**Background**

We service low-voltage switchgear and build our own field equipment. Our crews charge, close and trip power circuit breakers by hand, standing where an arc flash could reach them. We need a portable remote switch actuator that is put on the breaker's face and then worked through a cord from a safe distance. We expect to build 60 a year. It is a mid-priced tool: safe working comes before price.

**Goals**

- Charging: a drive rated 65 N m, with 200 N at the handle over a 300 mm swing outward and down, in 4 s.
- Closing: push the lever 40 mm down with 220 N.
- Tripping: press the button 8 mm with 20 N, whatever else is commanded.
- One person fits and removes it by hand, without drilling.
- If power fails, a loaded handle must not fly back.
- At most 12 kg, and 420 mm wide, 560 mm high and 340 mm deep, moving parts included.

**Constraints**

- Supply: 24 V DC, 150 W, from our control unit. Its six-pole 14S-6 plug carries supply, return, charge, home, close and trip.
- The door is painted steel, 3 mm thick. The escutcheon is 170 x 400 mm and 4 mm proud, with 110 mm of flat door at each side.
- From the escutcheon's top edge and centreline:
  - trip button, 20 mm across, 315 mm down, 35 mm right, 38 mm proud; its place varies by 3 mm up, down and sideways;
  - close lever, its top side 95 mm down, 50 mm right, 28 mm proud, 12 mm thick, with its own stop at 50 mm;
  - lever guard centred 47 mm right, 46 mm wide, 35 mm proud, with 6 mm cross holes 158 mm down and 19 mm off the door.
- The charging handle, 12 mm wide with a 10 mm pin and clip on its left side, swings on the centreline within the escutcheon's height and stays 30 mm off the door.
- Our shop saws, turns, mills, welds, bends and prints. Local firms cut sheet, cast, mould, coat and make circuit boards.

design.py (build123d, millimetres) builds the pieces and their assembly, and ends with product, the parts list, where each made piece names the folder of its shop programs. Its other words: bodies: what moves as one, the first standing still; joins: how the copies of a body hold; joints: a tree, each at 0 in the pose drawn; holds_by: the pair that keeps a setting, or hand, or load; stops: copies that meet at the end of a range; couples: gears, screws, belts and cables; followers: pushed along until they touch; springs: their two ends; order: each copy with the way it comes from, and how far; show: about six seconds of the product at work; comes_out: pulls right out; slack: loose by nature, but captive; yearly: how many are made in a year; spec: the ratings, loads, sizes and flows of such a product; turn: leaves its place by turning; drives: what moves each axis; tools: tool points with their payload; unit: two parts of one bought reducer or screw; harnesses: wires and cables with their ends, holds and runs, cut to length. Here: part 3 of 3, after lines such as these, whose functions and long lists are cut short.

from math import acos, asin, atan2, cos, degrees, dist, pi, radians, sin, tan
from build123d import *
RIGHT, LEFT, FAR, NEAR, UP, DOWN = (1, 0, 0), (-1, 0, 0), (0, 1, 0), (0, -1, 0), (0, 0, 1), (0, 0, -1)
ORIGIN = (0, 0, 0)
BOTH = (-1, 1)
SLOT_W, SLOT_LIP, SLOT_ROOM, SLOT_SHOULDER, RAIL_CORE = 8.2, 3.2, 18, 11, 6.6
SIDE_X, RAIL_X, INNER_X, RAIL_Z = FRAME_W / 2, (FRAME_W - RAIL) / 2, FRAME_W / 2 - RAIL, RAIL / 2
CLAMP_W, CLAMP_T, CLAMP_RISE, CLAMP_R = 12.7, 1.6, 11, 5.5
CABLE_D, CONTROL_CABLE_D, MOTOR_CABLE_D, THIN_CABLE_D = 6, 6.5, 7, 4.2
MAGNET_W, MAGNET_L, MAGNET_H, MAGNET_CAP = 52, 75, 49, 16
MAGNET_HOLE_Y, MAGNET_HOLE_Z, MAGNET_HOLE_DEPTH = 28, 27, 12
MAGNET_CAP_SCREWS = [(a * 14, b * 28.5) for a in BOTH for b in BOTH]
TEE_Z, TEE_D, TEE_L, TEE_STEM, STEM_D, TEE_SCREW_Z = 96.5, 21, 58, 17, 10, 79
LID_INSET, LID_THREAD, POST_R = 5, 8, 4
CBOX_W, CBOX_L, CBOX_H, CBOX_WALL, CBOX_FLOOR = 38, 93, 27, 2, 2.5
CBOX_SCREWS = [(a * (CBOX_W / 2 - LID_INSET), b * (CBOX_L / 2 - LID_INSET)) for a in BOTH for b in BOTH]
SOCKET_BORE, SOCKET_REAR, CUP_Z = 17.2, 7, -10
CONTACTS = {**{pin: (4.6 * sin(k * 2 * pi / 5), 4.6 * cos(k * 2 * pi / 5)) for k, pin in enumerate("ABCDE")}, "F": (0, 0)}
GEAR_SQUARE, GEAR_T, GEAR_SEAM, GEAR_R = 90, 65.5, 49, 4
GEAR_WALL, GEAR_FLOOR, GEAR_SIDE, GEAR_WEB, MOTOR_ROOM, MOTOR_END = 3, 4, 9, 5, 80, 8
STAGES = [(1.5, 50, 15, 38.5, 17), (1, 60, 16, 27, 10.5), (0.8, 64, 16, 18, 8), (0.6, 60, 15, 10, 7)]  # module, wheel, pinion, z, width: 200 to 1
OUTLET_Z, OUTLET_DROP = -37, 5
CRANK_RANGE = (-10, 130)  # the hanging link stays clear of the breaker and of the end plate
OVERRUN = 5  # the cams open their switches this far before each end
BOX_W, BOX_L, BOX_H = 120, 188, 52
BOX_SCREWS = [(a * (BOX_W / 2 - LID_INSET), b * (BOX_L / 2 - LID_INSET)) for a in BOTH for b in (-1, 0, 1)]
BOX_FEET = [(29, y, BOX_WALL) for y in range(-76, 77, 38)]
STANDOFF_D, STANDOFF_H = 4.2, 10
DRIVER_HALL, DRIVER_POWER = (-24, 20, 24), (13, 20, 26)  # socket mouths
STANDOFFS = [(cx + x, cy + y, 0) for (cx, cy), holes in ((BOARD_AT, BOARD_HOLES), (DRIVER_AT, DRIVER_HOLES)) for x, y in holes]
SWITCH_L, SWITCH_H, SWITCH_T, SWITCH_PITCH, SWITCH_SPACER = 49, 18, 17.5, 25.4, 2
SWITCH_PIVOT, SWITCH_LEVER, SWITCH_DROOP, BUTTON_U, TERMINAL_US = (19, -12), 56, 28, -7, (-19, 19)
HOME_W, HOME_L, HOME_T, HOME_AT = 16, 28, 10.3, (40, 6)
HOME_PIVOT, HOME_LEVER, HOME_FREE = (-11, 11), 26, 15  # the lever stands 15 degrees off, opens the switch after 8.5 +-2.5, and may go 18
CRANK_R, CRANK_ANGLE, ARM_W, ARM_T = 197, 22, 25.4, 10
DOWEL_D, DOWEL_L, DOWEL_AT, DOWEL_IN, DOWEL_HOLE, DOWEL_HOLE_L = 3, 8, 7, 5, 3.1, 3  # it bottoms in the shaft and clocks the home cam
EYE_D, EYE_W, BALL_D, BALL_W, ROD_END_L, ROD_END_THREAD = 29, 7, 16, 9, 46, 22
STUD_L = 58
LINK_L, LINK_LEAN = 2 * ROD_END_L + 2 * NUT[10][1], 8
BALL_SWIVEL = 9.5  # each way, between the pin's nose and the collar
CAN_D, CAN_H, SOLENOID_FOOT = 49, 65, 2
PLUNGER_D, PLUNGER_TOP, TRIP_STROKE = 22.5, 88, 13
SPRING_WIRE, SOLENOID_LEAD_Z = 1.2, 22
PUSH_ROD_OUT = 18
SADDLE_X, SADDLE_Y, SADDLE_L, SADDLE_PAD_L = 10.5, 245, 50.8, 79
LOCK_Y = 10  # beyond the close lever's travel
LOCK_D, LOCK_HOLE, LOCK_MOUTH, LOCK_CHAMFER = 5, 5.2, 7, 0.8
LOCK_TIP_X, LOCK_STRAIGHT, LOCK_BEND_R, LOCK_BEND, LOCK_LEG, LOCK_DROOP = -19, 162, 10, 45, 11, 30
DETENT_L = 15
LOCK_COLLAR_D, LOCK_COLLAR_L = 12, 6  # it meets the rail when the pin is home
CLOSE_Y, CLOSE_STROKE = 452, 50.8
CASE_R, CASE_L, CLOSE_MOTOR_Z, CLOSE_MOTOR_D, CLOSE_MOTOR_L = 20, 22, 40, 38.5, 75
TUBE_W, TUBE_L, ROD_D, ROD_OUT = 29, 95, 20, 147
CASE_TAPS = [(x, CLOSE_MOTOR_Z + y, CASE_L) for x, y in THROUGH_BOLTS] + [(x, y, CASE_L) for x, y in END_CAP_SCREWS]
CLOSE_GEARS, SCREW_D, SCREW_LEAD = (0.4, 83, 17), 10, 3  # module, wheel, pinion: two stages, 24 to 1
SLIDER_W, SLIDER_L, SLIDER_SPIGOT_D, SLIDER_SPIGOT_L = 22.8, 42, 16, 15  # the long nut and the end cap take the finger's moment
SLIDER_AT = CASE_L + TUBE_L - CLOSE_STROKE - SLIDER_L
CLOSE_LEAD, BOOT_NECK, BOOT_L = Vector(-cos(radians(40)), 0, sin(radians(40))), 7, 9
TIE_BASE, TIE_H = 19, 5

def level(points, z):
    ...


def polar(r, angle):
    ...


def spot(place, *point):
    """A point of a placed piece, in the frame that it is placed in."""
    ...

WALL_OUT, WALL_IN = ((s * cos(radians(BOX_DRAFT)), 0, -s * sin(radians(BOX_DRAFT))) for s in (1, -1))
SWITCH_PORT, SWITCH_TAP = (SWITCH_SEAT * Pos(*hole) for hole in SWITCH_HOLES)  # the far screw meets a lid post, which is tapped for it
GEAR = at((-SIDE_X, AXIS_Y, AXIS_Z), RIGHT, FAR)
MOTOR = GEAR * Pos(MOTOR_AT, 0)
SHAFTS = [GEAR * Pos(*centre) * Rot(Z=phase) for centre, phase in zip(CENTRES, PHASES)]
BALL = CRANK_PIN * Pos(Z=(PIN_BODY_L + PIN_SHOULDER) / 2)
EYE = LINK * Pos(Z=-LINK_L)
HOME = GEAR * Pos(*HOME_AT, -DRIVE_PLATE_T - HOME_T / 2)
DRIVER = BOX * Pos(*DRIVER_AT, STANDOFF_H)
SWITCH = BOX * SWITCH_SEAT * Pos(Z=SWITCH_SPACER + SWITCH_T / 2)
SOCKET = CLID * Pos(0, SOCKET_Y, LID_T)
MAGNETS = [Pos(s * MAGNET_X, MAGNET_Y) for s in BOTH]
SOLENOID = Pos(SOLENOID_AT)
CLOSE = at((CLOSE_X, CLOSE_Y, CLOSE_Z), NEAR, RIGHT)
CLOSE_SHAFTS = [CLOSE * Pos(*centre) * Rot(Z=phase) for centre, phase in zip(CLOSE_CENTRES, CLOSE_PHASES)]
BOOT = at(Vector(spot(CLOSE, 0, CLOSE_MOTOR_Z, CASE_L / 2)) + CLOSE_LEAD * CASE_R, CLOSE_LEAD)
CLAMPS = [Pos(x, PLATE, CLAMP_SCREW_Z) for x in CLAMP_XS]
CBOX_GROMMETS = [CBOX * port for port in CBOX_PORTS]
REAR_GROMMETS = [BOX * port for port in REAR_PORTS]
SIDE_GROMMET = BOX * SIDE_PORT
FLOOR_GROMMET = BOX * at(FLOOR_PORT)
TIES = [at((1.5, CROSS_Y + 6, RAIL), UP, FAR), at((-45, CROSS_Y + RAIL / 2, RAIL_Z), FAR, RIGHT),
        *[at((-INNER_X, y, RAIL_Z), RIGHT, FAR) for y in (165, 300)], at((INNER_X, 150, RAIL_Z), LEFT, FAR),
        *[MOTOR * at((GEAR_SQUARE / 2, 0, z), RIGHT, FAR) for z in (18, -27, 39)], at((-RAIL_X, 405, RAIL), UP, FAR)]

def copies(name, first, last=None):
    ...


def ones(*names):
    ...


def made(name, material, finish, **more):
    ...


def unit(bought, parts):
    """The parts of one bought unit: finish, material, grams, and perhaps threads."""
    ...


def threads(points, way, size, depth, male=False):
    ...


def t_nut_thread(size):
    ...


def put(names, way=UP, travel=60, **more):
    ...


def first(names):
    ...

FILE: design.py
def hinge(name, place, axis, **more):
    return {"name": name, "type": "hinge", "on": "frame", "moves": name, "at": tuple(place.position), "axis": axis, **more}


ALUMINIUM, PROFILE, STEEL, ALLOY_STEEL, ACETAL = "aluminium 6061-T6", "aluminium 6063-T6", "structural steel S355", "alloy steel 42CrMo4", "acetal (POM)"
DIE_CAST = "aluminium A380"
BRIGHT, BLACK, GREY, CHARCOAL, MOTOR_BLACK = "aluminium", "#26272b plastic", "#9a9a96 paint", "#6c6d74 paint", "#262c35 paint"

MAGNET_PARTS = {
    "Magnet housing": ("nickel", "steel", 700, threads(level(MAGNET_CAP_SCREWS, MAGNET_H), DOWN, 5, MAGNET_HOLE_DEPTH) + [
        t for s in BOTH for t in threads([(s * MAGNET_W / 2, b * MAGNET_HOLE_Y, MAGNET_HOLE_Z) for b in BOTH], (-s, 0, 0), 6, MAGNET_HOLE_DEPTH)]),
    "Magnet cap": ("#f7df1e paint", "aluminium", 80), "Fixed disc": ("nickel", "neodymium", 270), "Turning disc": ("nickel", "neodymium", 265),
    "Magnet stem": ("steel", "steel", 40, threads([(STEM_D / 2, 0, TEE_SCREW_Z - MAGNET_H)], LEFT, 4, STEM_D)), "Magnet handle": ("#17191d plastic", "PA6", 25),
    "Magnet cap screw": ("stainless steel", "stainless steel", 4, threads([(0, 0, -5)], DOWN, 5, 20, male=True)),
    "Stem screw": ("zinc steel", "steel", 2, threads([ORIGIN], DOWN, 4, 12, male=True))}
GEARMOTOR_PARTS = {
    "Gearhead case": (MOTOR_BLACK, "aluminium", 470), "Gearhead cover": (MOTOR_BLACK, "aluminium", 265),
    "Output gear": ("steel", "steel", 530), "Third countershaft": ("steel", "steel", 235), "Second countershaft": ("steel", "steel", 130),
    "First countershaft": ("steel", "steel", 80), "Motor rotor": ("steel", "steel", 240), "Output bearing": ("steel", "steel", 25),
    "Third countershaft bearing": ("steel", "steel", 19),
    "Output seal": ("black rubber", "rubber NBR", 2), "Countershaft bearing": ("steel", "steel", 7), "Motor housing": (MOTOR_BLACK, "aluminium", 330),
    "Motor end cover": (MOTOR_BLACK, "aluminium", 110), "Motor stator": ("steel", "steel", 300), "Motor winding": ("copper", "copper", 130),
    "Hall sensor ring": ("green plastic", "FR4", 10), "Motor bearing": ("steel", "steel", 10), "Motor screw": ("blackened steel", "steel", 16)}
SOLENOID_PARTS = {
    "Solenoid can": ("brass", "steel", 270),
    "Solenoid core": ("steel", "steel", 80), "Solenoid bobbin": ("white plastic", "PA6", 10),
    "Solenoid coil": ("copper", "copper", 240), "Solenoid plunger": ("nickel", "steel", 195, threads([ORIGIN], DOWN, 6, PUSH_ROD_OUT, male=True)),
    "Return spring": ("stainless steel", "spring steel", 4)}
ACTUATOR_PARTS = {
    "Actuator gear case": (GREY, "aluminium", 110, threads(CASE_TAPS, DOWN, 3, 5)),
    "Actuator tube": ("aluminium", "aluminium", 100), "Actuator end cap": ("#4a4a3c plastic", "PA6", 4),
    "End cap screw": ("zinc steel", "steel", 6, threads([(0, 0, -92)], DOWN, 3, 12, male=True)), "Brush holder": (BLACK, "PA6", 10),
    "Through bolt": ("zinc steel", "steel", 4.5, threads([(0, 0, -68)], DOWN, 3, 12, male=True)),
    "Stroke switch strip": (BLACK, "PA6", 3), "Actuator motor can": (GREY, "steel", 125), "Field magnet": ("dark grey paint", "ferrite", 36),
    "Carbon brush": ("dark grey paint", "carbon", 1), "Armature": ("copper", "steel", 140), "Actuator idler": ("steel", "steel", 30),
    "Lead screw": ("steel", "steel", 105), "Lead boot": (BLACK, "PVC", 1),
    "Actuator nut": ("white plastic", "acetal", 29, threads([(0, 0, SLIDER_L)], UP, SLIDER_SPIGOT_D, SLIDER_SPIGOT_L, male=True)),
    "Actuator rod": ("chrome", "aluminium", 35, threads([(0, 0, SLIDER_AT + SLIDER_L)], UP, SLIDER_SPIGOT_D, SLIDER_SPIGOT_L + 5))}
RECEPTACLE_PARTS = {"Receptacle shell": ("#77755c paint", "aluminium", 12), "Receptacle insert": (BLACK, "PA6", 4), "Receptacle contact": ("nickel", "brass", 0.6)}
LIMIT_PARTS = {"Limit switch": (BLACK, "bakelite", 22), "Limit switch lever": ("stainless steel", "stainless steel", 2),
               "Limit switch button": (BLACK, "bakelite", 0.5), "Switch terminal": ("brass", "brass", 1.5)}
HOME_PARTS = {"Home switch": (BLACK, "PBT", 8), "Home switch lever": ("stainless steel", "stainless steel", 1)}
COUNTS = {"Output bearing": 2, "Output seal": 2, "Third countershaft bearing": 2, "Countershaft bearing": 4, "Motor bearing": 2, "Motor screw": 4, "Field magnet": 2,
          "Carbon brush": 2, "End cap screw": 2, "Through bolt": 2, "Receptacle contact": len(CONTACTS), "Switch terminal": 2}
STANDARD = {
    "Washer": "ISO7089 M8", "Box washer": "ISO7089 M6", "Plate screw": "ISO4762 M8x16", "Saddle screw": "ISO7380 M8x16", "Rail handle screw": "ISO4762 M8x20",
    "Cross rail screw": "ISO4762 M6x16", "Box screw": "ISO7380 M6x10", "End screw": "ISO10642 M8x25", "Corner screw": "ISO4762 M8x45",
    "Magnet screw": "ISO10642 M6x16", "Pan screw": "ISO7045 M3x10", "Small nut": "ISO4032 M3", "Standoff": f"STANDOFF M3x{STANDOFF_H}",
    "Cam dowel": f"ISO2338 {DOWEL_D}x{DOWEL_L}", "Collar set screw": "ISO4026 M3x4", "Bonding nut": "ISO4032 M8", "Switch nut": "ISO4032 M4",
    "Lower gearhead bolt": "ISO4762 M8x75", "Upper gearhead bolt": "ISO4762 M8x80", "Cam set screw": "ISO4026 M5x6",
    "Crank pin bolt": "ISO4762 M8x16", "Crank pin nut": "ISO7040 M8", "Box handle screw": "ISO4762 M8x25", "Box handle nut": "ISO4032 M8",
    "Bonding screw": "ISO4762 M8x16", "Limit switch screw": "ISO7045 M4x30", "Home switch screw": "ISO7045 M3x16", "Solenoid screw": "ISO4762 M4x8",
    "Cheek screw": "ISO10642 M5x16", "Mount screw": "ISO4762 M6x20", "Cross bolt": "ISO4762 M6x45", "Lock nut": "ISO7040 M6",
    "Finger screw": "ISO4762 M5x35", "Finger nut": "ISO7040 M5", "Clamp screw": "ISO7045 M4x8",
    "Link stud": f"ROD M10x{STUD_L}", "Link nut": "ISO4032 M10", "Tip nut": "ISO4032 M6"}
TRAIN = [("crank", "Output gear-1"), ("third shaft", "Third countershaft-1"), ("second shaft", "Second countershaft-1"),
         ("first shaft", "First countershaft-1"), ("rotor", "Motor rotor-1")]
CLOSE_TRAIN = [("lead screw", "Lead screw-1"), ("idler", "Actuator idler-1"), ("armature", "Armature-1")]
LINK_DOWN = (sin(radians(LINK_LEAN)), 0, -cos(radians(LINK_LEAN)))
EYE_AXIS = (cos(radians(LINK_LEAN)), 0, sin(radians(LINK_LEAN)))


def whole(parts):
    return [copy for name in parts for copy in copies(name, 1, COUNTS.get(name, 1))]


def magnet_steps(k, inward, outward):
    return [{"group": f"magnet {k}", "steps": [
                first([*[f"{name}-{k}" for name in MAGNET_PARTS if name != "Magnet cap screw"], *copies("Magnet cap screw", 4 * k - 3, 4 * k)]),
                put(f"Magnet plate-{k}", inward), put(copies("Magnet screw", 2 * k - 1, 2 * k), inward)]},
            put(f"@magnet {k}", outward), put(copies("Washer", 2 * k - 1, 2 * k), outward, 80), put(copies("Plate screw", 2 * k - 1, 2 * k), outward, 80)]


def hold(copy, place, depth, along):
    return {"by": copy, "at": spot(place, 0, 0, -depth), "along": along}


def strip(place, along, depth=22):
    """A jacket ends a little behind its grommet."""
    return {"by": "strip", "at": spot(place, 0, 0, -depth), "along": along}


def tie(k, cable, along):
    return {"tie": f"Tie mount-{k}", "at": spot(TIES[k - 1], 0, 0, TIE_H + cable / 2), "along": along}


# One rail: 24 V DC, isolated, so there is no earth wire. It comes from the separate control unit, which must fuse it at 8 A
# and each command at 3 A, and whose stop button cuts it and all four commands.
#   A +24V_IN, B GND  -> control cable -> J1, fuse F1 6.3 A -> J2 -> driver -> J2 -> J6 -> motor cable: three phases (4 A), which K6
#                        shorts whenever the crank has no command or no power; the Hall cores go straight to the driver
#                        F1 -> fuse F2 2 A -> K4 at rest -> J3: the close actuator retracts, and its end switch then gives PARKED
#   C CHARGE          -> K1: PARKED -> J4, limit switch (normally closed) -> the driver's FWD input
#   D HOME            -> K2: PARKED -> K5 -> REV; K5 is held in through J5 and the home switch (normally closed)
#   E CLOSE           -> K4, if K1, K3 and K5 are all at rest; resettable fuse F3 -> K4 -> J3 -> actuator cable (1.5 A)
#   F TRIP            -> solenoid cable (1.8 A), and to K3 and the solenoid's diode D7; K3 also breaks PARKED, which stops the crank
CORD = [("+24V_IN", "A", "red", 4.1), ("GND", "B", "black", 4.1), ("CHARGE", "C", "white", 0.1), ("HOME", "D", "yellow", 0.1),
        ("CLOSE", "E", "orange", 1.5), ("TRIP", "F", "violet", 0.1)]
PHASE_CORES = [("U", "blue"), ("V", "violet"), ("W", "grey")]
HALL_CORES = [("HALL_5V", "red"), ("HALL_0V", "black"), ("HU", "yellow"), ("HV", "white"), ("HW", "orange")]
MOTOR_CORES = [*[(net, f"{colour} 0.75 mm2", 4) for net, colour in PHASE_CORES], *[(net, colour, 0.02) for net, colour in HALL_CORES]]
ACTUATOR_CORES = [("ACT_A", "red", 1.5), ("ACT_B", "black", 1.5), ("PARKED", "white", 0.1)]
SLOT_X = RAIL_X - RAIL_CORE - CABLE_D / 2 - 1  # a cable that lies in a rail's inner slot
HARNESSES = [
    {"name": "Control", "after": "Rail handle screw-2",
     "ends": {"cord": {"on": "Receptacle insert-1", "by": "solder", "at": spot(SOCKET, 0, 0, CUP_Z), "out": DOWN,
                       "pins": {pin: spot(SOCKET, *p, CUP_Z) for pin, p in CONTACTS.items()}},
              "trip": strip(CBOX_GROMMETS[0], RIGHT), "near": strip(CBOX_GROMMETS[1], RIGHT), "far": strip(REAR_GROMMETS[1], NEAR),
              "board": {"board": "Relay board-1", "ref": "J1", "fitted_in_place": True},
              "coil": {"on": "Solenoid can-1", "by": "lead", "at": spot(SOLENOID, 0, CAN_D / 2 + 3, SOLENOID_LEAD_Z), "out": FAR}},
     "holds": {"g1": hold("Connector box grommet-1", CBOX_GROMMETS[0], 1, RIGHT), "g2": hold("Connector box grommet-2", CBOX_GROMMETS[1], 1, RIGHT),
               "g3": hold("Drive box grommet-1", REAR_GROMMETS[1], 1, NEAR),
               **{f"c{k}": {"by": f"Cable clamp-{k}", "at": spot(clamp, 0, CLAMP_R, CLAMP_RISE), "along": RIGHT} for k, clamp in enumerate(CLAMPS, 1)},
               "t3": tie(3, CONTROL_CABLE_D, FAR), "t4": tie(4, CONTROL_CABLE_D, FAR), "t5": tie(5, CABLE_D, FAR), "t6": tie(6, CONTROL_CABLE_D, UP)},
     "runs": [["cord", 50, [-117, 31, 47], "trip"],
              ["trip", 21, "g1", 39, "c1", 92, [-18, 12, 36], "c2"],
              {"via": ["c2", 202, [62, 10.5, 28], [80, 12, RAIL_Z], [93, 19, RAIL_Z], [SLOT_X, 34, RAIL_Z], [SLOT_X, 105, RAIL_Z], "t5"], "dressed": True},
              ["t5", 148, [56, 185, 55], "coil"],
              ["cord", 65, [-112, 45, 50], [-120, 66, 50], "near"],
              ["near", 21, "g2"],
              ["g2", 117, [-68, 98, 38], "t3"],
              ["t3", 135.5, "t4", 108, [-92, 338, 50], "t6", 108, [-108, 345, 160], "g3", 21, "far"],
              ["far", 22, "board"]],
     "wires": [*[[net, f"cord.{pin}", f"near.{k}", f"0.75 mm2 PTFE {colour}", amps] for k, (net, pin, colour, amps) in enumerate(CORD, 1)],
               *[[net, f"far.{k}", f"board.{k}", f"0.75 mm2 PTFE {colour}", amps] for k, (net, _, colour, amps) in enumerate(CORD, 1)],
               ["TRIP", "cord.F", "trip.1", "0.5 mm2 violet", 1.8], ["GND", "cord.B", "trip.2", "0.5 mm2 black", 1.8]],
     "cables": [{"kind": "6x0.75 PTFE cable", "d": CONTROL_CABLE_D, "from": "near", "to": "far",
                 "cores": [[net, str(k), str(k), colour, amps] for k, (net, _, colour, amps) in enumerate(CORD, 1)]},
                {"kind": "2x0.5 cable", "d": CABLE_D, "from": "trip", "to": "coil", "cores": [["TRIP", "1", "1", "violet", 1.8], ["GND", "2", "2", "black", 1.8]]}]},
    {"name": "Motor", "after": "Rail handle screw-2",
     "ends": {"motor": {"on": "Motor housing-1", "by": "lead", "at": spot(MOTOR, 0, -GEAR_SQUARE / 2 - OUTLET_DROP, OUTLET_Z), "out": FAR},
              "jacket": strip(REAR_GROMMETS[0], NEAR), "board": {"board": "Relay board-1", "ref": "J6", "fitted_in_place": True},
              "driver": {"on": "Motor driver-1", "by": "JST XH 5", "at": spot(DRIVER, *DRIVER_HALL), "out": FAR, "row": RIGHT, "fitted_in_place": True}},
     "holds": {"t7": tie(7, MOTOR_CABLE_D, UP), "g": hold("Motor grommet-1", REAR_GROMMETS[0], 1, NEAR)},
     "runs": [["motor", 98, [-162, 325, 44], "t7", 110, [-153, 345, 155], "g", 21, "jacket"], ["jacket", 22, "board"], ["jacket", 110, [-143, 250, 186], "driver"]],
     "wires": [*[[net, f"jacket.{k}", f"board.{k}", f"0.75 mm2 {colour}", 4] for k, (net, colour) in enumerate(PHASE_CORES, 1)],
               *[[net, f"jacket.{k + len(PHASE_CORES)}", f"driver.{k}", f"0.25 mm2 {colour}", 0.02] for k, (net, colour) in enumerate(HALL_CORES, 1)]],
     "cables": [{"kind": "8x0.25 cable", "d": MOTOR_CABLE_D, "from": "motor", "to": "jacket",
                 "cores": [[net, str(k), str(k), colour, amps] for k, (net, colour, amps) in enumerate(MOTOR_CORES, 1)]}]},
    {"name": "Driver", "after": "Rail handle screw-2",
     "ends": {"board": {"board": "Relay board-1", "ref": "J2"},
              "driver": {"on": "Motor driver-1", "by": "JST VH 8", "at": spot(DRIVER, *DRIVER_POWER), "out": FAR, "row": LEFT}},
     "runs": [["board", 43, "driver"]],
     "wires": [[net, f"board.{k}", f"driver.{k}", wire, amps] for k, (net, wire, amps) in enumerate(
         [("+24V", "AWG18 red", 4), ("GND", "AWG18 black", 4), ("FWD", "AWG20 white", 0.01), ("REV", "AWG20 blue", 0.01), ("GND", "AWG20 grey", 0.01),
          *[(net, f"AWG18 {colour}", 4) for net, colour in PHASE_CORES]], 1)]},

    {"name": "Close actuator", "after": "Rail handle screw-2",
     "ends": {"motor": {"on": "Lead boot-1", "by": "lead", "at": spot(BOOT, 0, 0, BOOT_L), "out": tuple(CLOSE_LEAD)},
              "jacket": strip(REAR_GROMMETS[2], NEAR), "board": {"board": "Relay board-1", "ref": "J3", "fitted_in_place": True}},
     "holds": {"t1": tie(1, THIN_CABLE_D, FAR), "t2": tie(2, THIN_CABLE_D, LEFT), "t9": tie(9, THIN_CABLE_D, NEAR), "t8": tie(8, THIN_CABLE_D, UP),
               "g": hold("Small grommet-1", REAR_GROMMETS[2], 1, NEAR)},
     "runs": [["motor", 135, [10, 428, 115], [8, 420, 75], "t1", 85, [-8, 482, 28], "t2", 130, [-85, 470, 42], [-105, 445, 48], "t9"],
              ["t9", 110, [-95, 350, 52], "t8", 110, [-84, 338, 160], "g", 21, "jacket"], ["jacket", 22, "board"]],
     "wires": [[net, f"jacket.{k}", f"board.{k}", f"0.34 mm2 {colour}", amps] for k, (net, colour, amps) in enumerate(ACTUATOR_CORES, 1)],
     "cables": [{"kind": "3x0.34 cable", "d": THIN_CABLE_D, "from": "motor", "to": "jacket",
                 "cores": [[net, str(k), str(k), colour, amps] for k, (net, colour, amps) in enumerate(ACTUATOR_CORES, 1)]}]},
    {"name": "Limit switch", "after": "Rail handle screw-2",
     "ends": {"board": {"board": "Relay board-1", "ref": "J4", "fitted_in_place": True},
              **{end: {"on": f"Switch terminal-{k}", "by": "ring M4", "at": spot(SWITCH, u, SWITCH_H / 2 + 0.8, 0), "out": (0, *polar(1, 25)), "row": UP}
                 for k, (end, u) in enumerate(zip(("common", "closed"), TERMINAL_US), 1)}},
     "holds": {"g": hold("Small grommet-3", SIDE_GROMMET, 1, RIGHT), "fork": {"at": spot(SWITCH, 52, 21, 0), "along": NEAR}},
     "runs": [["board", 35, "g"], {"via": ["g", 34, "fork"], "cover": "sleeve"}, ["fork", 26, "closed"], ["fork", 70, [-49, 225, 176], "common"]],
     "wires": [["CHARGE_OK", "board.1", "common.1", "AWG22 silicone black", 0.1], ["FWD", "board.2", "closed.1", "AWG22 silicone black", 0.1]]},
    {"name": "Home switch", "after": "Rail handle screw-2",
     "ends": {"switch": {"on": "Home switch-1", "by": "lead", "at": spot(HOME, 0, HOME_L / 2, 0), "out": UP},
              "jacket": strip(FLOOR_GROMMET, UP, -18), "board": {"board": "Relay board-1", "ref": "J5", "fitted_in_place": True}},
     "holds": {"g": hold("Small grommet-2", FLOOR_GROMMET, 1, UP)},
     "runs": [["switch", 38, "g", 19, "jacket"], ["jacket", 33, "board"]],
     "wires": [["+24V_ACT", "jacket.1", "board.1", "0.34 mm2 black", 0.1], ["AWAY", "jacket.2", "board.2", "0.34 mm2 red", 0.1]],
     "cables": [{"kind": "2x0.34 cable", "d": THIN_CABLE_D, "from": "switch", "to": "jacket", "cores": [["+24V_ACT", "1", "1", "black", 0.1], ["AWAY", "2", "2", "red", 0.1]]}]},
]

product = {
    "name": "Remote switch actuator for a power circuit breaker",
    "yearly": 60,
    "pieces": {
        **made("Left rail", PROFILE, BRIGHT), **made("Right rail", PROFILE, BRIGHT), **made("Cross rail", PROFILE, BRIGHT),
        **made("End plate", ALUMINIUM, BRIGHT), **made("Stop block", ALUMINIUM, BRIGHT), **made("Magnet plate", ALUMINIUM, BRIGHT),
        **made("Drive plate", ALUMINIUM, BRIGHT), **made("Box bracket", ALUMINIUM, BRIGHT),
        **made("Name plate", "acrylic", "white plastic"), **made("Relay board", "FR4", "green plastic"), **made("Switch spacer", ACETAL, BLACK),
        **made("Crank shaft", STEEL, CHARCOAL), **made("Crank arm", STEEL, CHARCOAL), **made("Limit cam", ALUMINIUM, BRIGHT),
        **made("Home cam", ALUMINIUM, BRIGHT), **made("Crank pin", ALLOY_STEEL, "zinc steel"), **made("Link collar", ALLOY_STEEL, "zinc steel"),
        **made("Solenoid bracket", ALUMINIUM, BRIGHT), **made("Push tip", ACETAL, BLACK), **made("Saddle plate", ALUMINIUM, BRIGHT),
        **made("Saddle cheek", ALUMINIUM, BRIGHT), **made("Lock pin", "stainless steel 304", "stainless steel"),
        **made("Actuator base", ALUMINIUM, BRIGHT), **made("Actuator mount", ALUMINIUM, BRIGHT), **made("Finger", ALUMINIUM, BRIGHT),
        **made("Finger shoe", ACETAL, BLACK),
        **unit("die-cast aluminium box, size 1590A, drilled to drawing", {
            "Connector box": (BRIGHT, DIE_CAST, 65, threads(level(CBOX_SCREWS, CBOX_H), DOWN, 3, LID_THREAD))}),
        **unit("lid of the die-cast box 1590A, drilled to drawing", {"Connector lid": (BRIGHT, DIE_CAST, 25)}),
        **unit("die-cast aluminium box, size 1590D, drilled to drawing", {
            "Drive box": (BRIGHT, DIE_CAST, 390, threads(level(BOX_SCREWS, BOX_H), DOWN, 3, LID_THREAD) + threads([tuple(SWITCH_TAP.position)], WALL_IN, 4, LID_INSET + POST_R))}),
        **unit("lid of the die-cast box 1590D, drilled to drawing", {"Drive lid": (BRIGHT, DIE_CAST, 160)}),
        **unit("switchable magnet block 52 x 75, 272 kg pull, with detent", MAGNET_PARTS),
        **unit("brushless DC motor 24 V 100 W 2500 rpm with 200:1 hollow-shaft flat gearbox", GEARMOTOR_PARTS),
        **unit("tubular push solenoid 24 V 1.8 A, 13 mm, 29 N, with return spring of free length 40", SOLENOID_PARTS),
        **unit("linear actuator 24 V 1.5 A, 50.8 mm, 325 N, self-locking lead screw, 24:1 gearbox, end switches with a retracted signal", ACTUATOR_PARTS),
        **unit("box receptacle MS3102 14S-6P, 13 A", RECEPTACLE_PARTS),
        **unit("basic limit switch 15 A with hinge lever", LIMIT_PARTS),
        **unit("sealed miniature limit switch 5 A with lever and lead", HOME_PARTS),
        **unit("polymer rod end, bore 10, female M10", {
            "Rod end": (BLACK, "PA6-GF30", 12, threads([(0, 0, -ROD_END_L)], UP, 10, ROD_END_THREAD)), "Rod end ball": ("#e9e2b0 plastic", "acetal", 1)}),
        **unit("brushless motor driver 24 V 10 A with 24 V inputs, soft start, current limit and short-circuit braking", {"Motor driver": ("black paint", "aluminium", 120)}),
        **unit("bridge handle, 192 mm centres", {"Rail handle": ("#3c3e43 plastic", "PA6-GF30", 90)}),
        **unit("bridge handle, 128 mm centres", {"Box handle": ("#3c3e43 plastic", "PA6-GF30", 65)}),
        **unit("back-to-back hook-and-loop strap 16 x 160, 1.5 thick", {"Link strap": (BLACK, "PA6", 5)}),
        **unit("vinyl-dipped cable clamp 6 mm", {"Cable clamp": (BLACK, "steel", 4)}),
        **unit("self-adhesive cable tie mount 19 x 19", {"Tie mount": (BLACK, "PA6", 1)}),
        **unit("grommet 6 x 12, wall 2", {"Connector box grommet": ("black rubber", "rubber EPDM", 1)}),
        **unit("grommet 6 x 12, wall 2.4", {"Drive box grommet": ("black rubber", "rubber EPDM", 1)}),
        **unit("grommet 4 x 12, wall 2.4", {"Small grommet": ("black rubber", "rubber EPDM", 1)}),
        **unit("grommet 7 x 12, wall 2.4", {"Motor grommet": ("black rubber", "rubber EPDM", 1)}),
        **unit("slide-in T-nut M8 with guide step, slot 8", {"T-nut M8": ("zinc steel", "steel", 10.7, t_nut_thread(8))}),
        **unit("slide-in T-nut M6 with guide step, slot 8", {"T-nut M6": ("zinc steel", "steel", 12, t_nut_thread(6))}),
        **unit("cross-recessed countersunk screw ISO 7046 M3x10", {"Lid screw": ("stainless steel", "stainless steel", 0.6, threads([(0, 0, -1.3)], DOWN, 3, 8.7, male=True))}),
        **unit("cross-recessed countersunk screw ISO 7046 M3x8", {"Shoe screw": ("stainless steel", "stainless steel", 0.5, threads([(0, 0, -1.3)], DOWN, 3, 6.7, male=True))}),
        **unit("shaft collar 5 x 12 x 6", {
            "Lock pin collar": ("stainless steel", "stainless steel", 4, threads([(LOCK_COLLAR_D / 2, 0, LOCK_COLLAR_L / 2)], LEFT, 3, (LOCK_COLLAR_D - LOCK_D) / 2))}),
        **unit("ball spring plunger M6x15, 20 N", {"Spring plunger": ("zinc steel", "steel", 2, threads([(0, 0, 0.8)], UP, 6, DETENT_L, male=True))}),
        **unit("parallel key DIN 6885 A 6x6x40", {"Key": ("steel", "steel", 11)}),
        **{name: {"bought": size, "finish": "zinc steel"} for name, size in STANDARD.items()},
    },
    "bodies": {
        "frame": ones("Left rail"),
        "crank": [*ones("Output gear", "Crank shaft", "Key", "Crank arm", "Limit cam", "Cam set screw", "Home cam", "Crank pin bolt",
                        "Cam dowel", "Crank pin", "Rod end ball", "Link collar", "Crank pin nut", "Link strap"), "End screw-3"],
        "link": [*copies("Rod end", 1, 2), "Link stud-1", *copies("Link nut", 1, 2)],
        "link eye": ["Rod end ball-2"],
        **{body: [copy] for body, copy in TRAIN[1:] + CLOSE_TRAIN},
        "plunger": ones("Solenoid plunger", "Tip nut", "Push tip"),
        "finger": [*ones("Actuator rod", "Actuator nut", "Finger", "Finger shoe", "Finger screw", "Finger nut"), *copies("Shoe screw", 1, 2)],
        **{body: [f"{name}-{k}" for name in ("Magnet handle", "Magnet stem", "Turning disc", "Stem screw")] for k, body in ((1, "left magnet"), (2, "right magnet"))},
        "lock pin": ones("Lock pin", "Lock pin collar", "Collar set screw"),
        "limit lever": ones("Limit switch lever", "Limit switch button"),
        "home lever": ones("Home switch lever"),
    },
    "joins": [
        ["Crank arm-1", "Crank shaft-1", "weld"], ["Finger-1", "Actuator rod-1", "clamp"], ["Name plate-1", "Drive lid-1", "glue"],
        ["Cam dowel-1", "Crank shaft-1", "press"], *[[standoff, "Drive box-1", "press"] for standoff in copies("Standoff", 1, len(STANDOFFS))],
        ["Lead boot-1", "Actuator gear case-1", "glue"], ["Link strap-1", "Crank arm-1", "glue"],
        *[[magnet, "Actuator motor can-1", "glue"] for magnet in copies("Field magnet", 1, 2)],
        *[[f"Tie mount-{k}", under, "glue"] for k, under in enumerate(
            ones("Cross rail", "Cross rail", "Left rail", "Left rail", "Right rail", "Gearhead case", "Motor housing", "Gearhead case", "Left rail"), 1)],
        *[[grommet, "Connector box-1", "snap"] for grommet in copies("Connector box grommet", 1, 2)],
        *[[grommet, "Drive box-1", "snap"] for grommet in ["Drive box grommet-1", *copies("Small grommet", 1, 3), "Motor grommet-1"]],
    ],
    "joints": [
        hinge("crank", GEAR * Pos(Z=GEAR_T / 2), RIGHT, range=CRANK_RANGE),
        {"name": "link", "type": "ball", "on": "crank", "moves": "link", "at": tuple(BALL.position), "axis": EYE_AXIS,
         "range": {"tilt": [-5, 5], "lean": [-BALL_SWIVEL - LINK_LEAN, BALL_SWIVEL - LINK_LEAN], "turn": [-180, 180]},
         "slack": True, "holds_by": "load"},  # it hangs free until the breaker's handle leads it
        {"name": "link eye", "type": "ball", "on": "link", "moves": "link eye", "at": tuple(EYE.position), "axis": EYE_AXIS, "range": [-12, 12]},
        *[hinge(body, place * Pos(Z=GEAR_SIDE), RIGHT) for (body, _), place in zip(TRAIN[1:], SHAFTS[1:])],
        {"name": "trip", "type": "slide", "on": "frame", "moves": "plunger", "at": spot(SOLENOID, 0, 0, CAN_H / 2), "axis": DOWN, "range": [0, TRIP_STROKE]},
        {"name": "close", "type": "slide", "on": "frame", "moves": "finger", "at": spot(CLOSE, 0, 0, CASE_L + TUBE_L), "axis": NEAR, "range": [0, CLOSE_STROKE]},
        *[hinge(body, place * Pos(Z=CASE_L / 2), NEAR) for (body, _), place in zip(CLOSE_TRAIN, CLOSE_SHAFTS)],
        hinge("left magnet", MAGNETS[0] * Pos(Z=MAGNET_H), UP, range=[0, 180], holds_by=["Magnet stem-1", "Magnet cap-1"]),
        hinge("right magnet", MAGNETS[1] * Pos(Z=MAGNET_H), UP, range=[-180, 0], holds_by=["Magnet stem-2", "Magnet cap-2"]),
        {"name": "lock pin", "type": "turn-slide", "on": "frame", "moves": "lock pin", "at": (RAIL_X, SADDLE_Y + LOCK_Y, RAIL_Z), "axis": RIGHT,
         "range": {"slide": [0, SIDE_X - LOCK_TIP_X], "turn": [-180, 180]}, "comes_out": True, "holds_by": ["Spring plunger-2", "Lock pin-1"]},
        hinge("limit lever", SWITCH * Pos(*SWITCH_PIVOT), WALL_IN, range=[0, 13]),
        hinge("home lever", HOME * Pos(*HOME_PIVOT), RIGHT, range=[0, 18]),
    ],
    "stops": [
        {"joint": "lock pin.slide", "at": 0, "between": ones("Lock pin collar", "Right rail")},
        {"joint": "trip", "at": 0, "between": ones("Tip nut", "Solenoid core")},
        {"joint": "trip", "at": TRIP_STROKE, "between": ones("Solenoid plunger", "Solenoid core")},
        # The actuator's own end switches stop it just short of these two
        {"joint": "close", "at": 0, "between": ones("Actuator nut", "Lead screw")},
        {"joint": "close", "at": CLOSE_STROKE, "between": ones("Actuator nut", "Actuator end cap")},
    ],
    "couples": [
        *[{"follows": fast, "drive": slow, "ratio": -wheel / pinion, "between": [small, large], "unit": True}
          for (slow, large), (fast, small), (_, wheel, pinion, _, _) in zip(TRAIN, TRAIN[1:], STAGES)],
        {"follows": "lead screw", "drive": "close", "ratio": -360 / SCREW_LEAD, "between": ones("Lead screw", "Actuator nut"), "unit": True},
        *[{"follows": fast, "drive": slow, "ratio": -CLOSE_GEARS[1] / CLOSE_GEARS[2], "between": [small, large], "unit": True}
          for (slow, large), (fast, small) in zip(CLOSE_TRAIN, CLOSE_TRAIN[1:])],
    ],
    "followers": [
        {"joint": "limit lever", "between": ones("Limit switch lever", "Limit cam"), "toward": -1},
        {"joint": "home lever", "between": ones("Home switch lever", "Home cam"), "toward": -1},
    ],
    "springs": [{"copy": "Return spring-1", "from": ["frame", spot(SOLENOID, 0, 0, CAN_H)], "to": ["plunger", spot(SOLENOID, 0, 0, PLUNGER_TOP + SPRING_WIRE)]}],
    "drives": [
        {"joint": "crank", "by": ones("Motor stator", "Motor rotor"), "rated": 65, "peak": 80, "speed": 48},  # 0.38 N m x 200 x 0.85; the driver is set to 8 rpm
        {"joint": "trip", "by": ones("Solenoid can", "Solenoid plunger"), "rated": 29, "peak": 29, "speed": 130},
        {"joint": "close", "by": ones("Actuator tube", "Actuator rod"), "rated": 325, "peak": 445, "speed": 10},
    ],
    "tools": [{"on": "Rod end ball-2", "at": tuple(EYE.position), "payload_kg": 20}],
    "harnesses": HARNESSES,
    "order": [  # every screw in metal that has no lock nut goes in with medium threadlocker
        first("Left rail-1"), put("Cross rail-1", FAR), put("Corner screw-1", FAR), put(copies("T-nut M6", 1, 6), RIGHT, 240),
        put("Right rail-1", NEAR), put("Corner screw-2", FAR), put([*copies("T-nut M8", 1, 13), *copies("T-nut M6", 7, 8)], NEAR, 400),
        put("End plate-1", NEAR), put(copies("End screw", 1, 2), NEAR),
        put(copies("Stop block", 1, 2)), put(copies("Cross rail screw", 1, 4), NEAR, 30),
        put(copies("Cable clamp", 1, 2)), put(copies("Clamp screw", 1, 2), FAR, 30),
        put("Tie mount-1"), put("Tie mount-2", FAR), put(copies("Tie mount", 3, 4), RIGHT, 30), put("Tie mount-5", LEFT, 30),
        *magnet_steps(1, RIGHT, LEFT), *magnet_steps(2, LEFT, RIGHT),
        {"group": "saddle", "steps": [first("Saddle plate-1"), put(copies("Saddle cheek", 1, 2), DOWN), put(copies("Cheek screw", 1, 4))]},
        {"group": "lock pin", "steps": [first("Lock pin-1"), put("Lock pin collar-1", LEFT, 160), put("Collar set screw-1", FAR, 20)]},
        put("@saddle"), put(copies("Saddle screw", 1, 2)), put("@lock pin", RIGHT, 180), put(copies("Spring plunger", 1, 2)),
        {"group": "gearmotor", "steps": [
            first(whole(GEARMOTOR_PARTS)), {"put": ["Drive plate-1"], "path": [[-5, 0, 0], [0, -200, 0]]},
            put(copies("Washer", 7, 8), RIGHT), put(copies("Lower gearhead bolt", 1, 2), RIGHT, 100),
            put("Box bracket-1", RIGHT), put(copies("Upper gearhead bolt", 1, 2), RIGHT, 100)]},
        put("@gearmotor", UP, 120), put(copies("Plate screw", 7, 9), LEFT, 80),
        put(copies("Tie mount", 6, 8), FAR, 30), put("Tie mount-9"),
        {"group": "link", "steps": [
            first(ones("Rod end", "Rod end ball")), put("Link stud-1", LINK_DOWN), put("Link nut-1", LINK_DOWN), put("Link nut-2", LINK_DOWN),
            put(["Rod end-2", "Rod end ball-2"], LINK_DOWN)]},
        {"group": "crank", "steps": [
            first("Crank shaft-1"), put("Crank arm-1", RIGHT), put("Cam dowel-1", LEFT, 20), put("Limit cam-1", LEFT, 110),
            put(ones("Cam set screw", "Key"), (0, *polar(1, CRANK_ANGLE)), 30), put("Link strap-1", (0, *polar(1, CRANK_ANGLE)), 120)]},
        {"put": ["@crank"], "path": [[84, 0, 0], [0, 0, 150]]}, put("Home cam-1", LEFT), put("End screw-3", LEFT),
        put("Crank pin-1", RIGHT), put("Crank pin bolt-1", LEFT), put("@link", RIGHT), put("Link collar-1", RIGHT), put("Crank pin nut-1", RIGHT),
        put(whole(HOME_PARTS), LEFT), put(copies("Home switch screw", 1, 2), LEFT),
        {"group": "drive box", "steps": [
            first("Drive box-1"), put(copies("Standoff", 1, len(STANDOFFS)), DOWN, 20),
            put(ones("Motor grommet", "Drive box grommet", "Small grommet"), FAR), put("Small grommet-3", WALL_OUT), put("Small grommet-2"),
            put("Washer-9", WALL_OUT), put("Washer-10", WALL_OUT), put("Switch spacer-1", WALL_OUT), put(whole(LIMIT_PARTS), WALL_OUT),
            put(["Bonding screw-1", "Pan screw-13", *copies("Limit switch screw", 1, 2)], WALL_OUT), put(["Bonding nut-1", "Small nut-5", "Switch nut-1"], WALL_IN, 20)]},
        put("@drive box"), put(copies("Box washer", 1, len(BOX_FEET)), UP, 70), put(copies("Box screw", 3, 7), UP, 70),
        put(ones("Relay board", "Motor driver")), put(copies("Pan screw", 5, 12)),
        {"group": "connector box", "steps": [first("Connector box-1"), put(copies("Connector box grommet", 1, 2), WALL_OUT)]},
        put("@connector box"), put(copies("Box screw", 1, 2)),
        {"group": "solenoid", "steps": [
            first(whole(SOLENOID_PARTS)), put("Tip nut-1", DOWN), put("Push tip-1", DOWN),
            put("Solenoid bracket-1", RIGHT), put(copies("Solenoid screw", 1, 4), LEFT, 70)]},
        put("@solenoid", UP, 120), put(copies("Washer", 5, 6)), put(copies("Plate screw", 5, 6)),
        put("Actuator base-1", FAR, 80), put(copies("Cross rail screw", 5, 6)), put("Actuator mount-1"), put(copies("Mount screw", 1, 2)),
        put(copies("Lock nut", 1, 2), DOWN, 20),
        {"group": "close actuator", "steps": [
            first(whole(ACTUATOR_PARTS)), put("Finger-1", NEAR), put("Finger screw-1", LEFT), put("Finger nut-1", RIGHT),
            put("Finger shoe-1", NEAR), put(copies("Shoe screw", 1, 2), NEAR)]},
        {"put": ["@close actuator"], "path": [[0, -20, 0], [0, 0, 150]]}, put("Cross bolt-1", LEFT), put("Lock nut-3", RIGHT),
        put("Rail handle-1"), put(copies("Rail handle screw", 1, 2)),
        {"group": "connector lid", "steps": [first("Connector lid-1"), put(whole(RECEPTACLE_PARTS)), put(copies("Pan screw", 1, 4)), put(copies("Small nut", 1, 4), DOWN)]},
        put("@connector lid"), put(copies("Lid screw", 1, 4)),
        {"group": "drive lid", "steps": [
            first("Drive lid-1"), put("Box handle-1"), put(copies("Box handle screw", 1, 2)), put(copies("Washer", 11, 12), DOWN), put(copies("Box handle nut", 1, 2), DOWN),
            put("Name plate-1")]},
        put("@drive lid"), put(copies("Lid screw", 5, 10)),
    ],
    "show": [
        {"move": {"left magnet": 180, "link.lean": -LINK_LEAN}, "seconds": 0.8},
        *[{"move": {"crank": angle, "link.turn": -angle}, "seconds": 1.7} for angle in (CRANK_RANGE[1] - OVERRUN, CRANK_RANGE[0] + OVERRUN)],
        {"move": {"close": CLOSE_STROKE}, "seconds": 1}, {"move": {"close": 0}, "seconds": 0.8},
        {"move": {"trip": TRIP_STROKE}, "seconds": 0.3}, {"move": {"trip": 0}, "seconds": 0.3},
    ],
    "spec": {"grams": 12000, "volts": 24, "watts": 150,
             "loads": [{"joint": "crank", "newton_metres": 65}, {"on": "Finger shoe-1", "newtons": 220, "way": FAR}]},
}
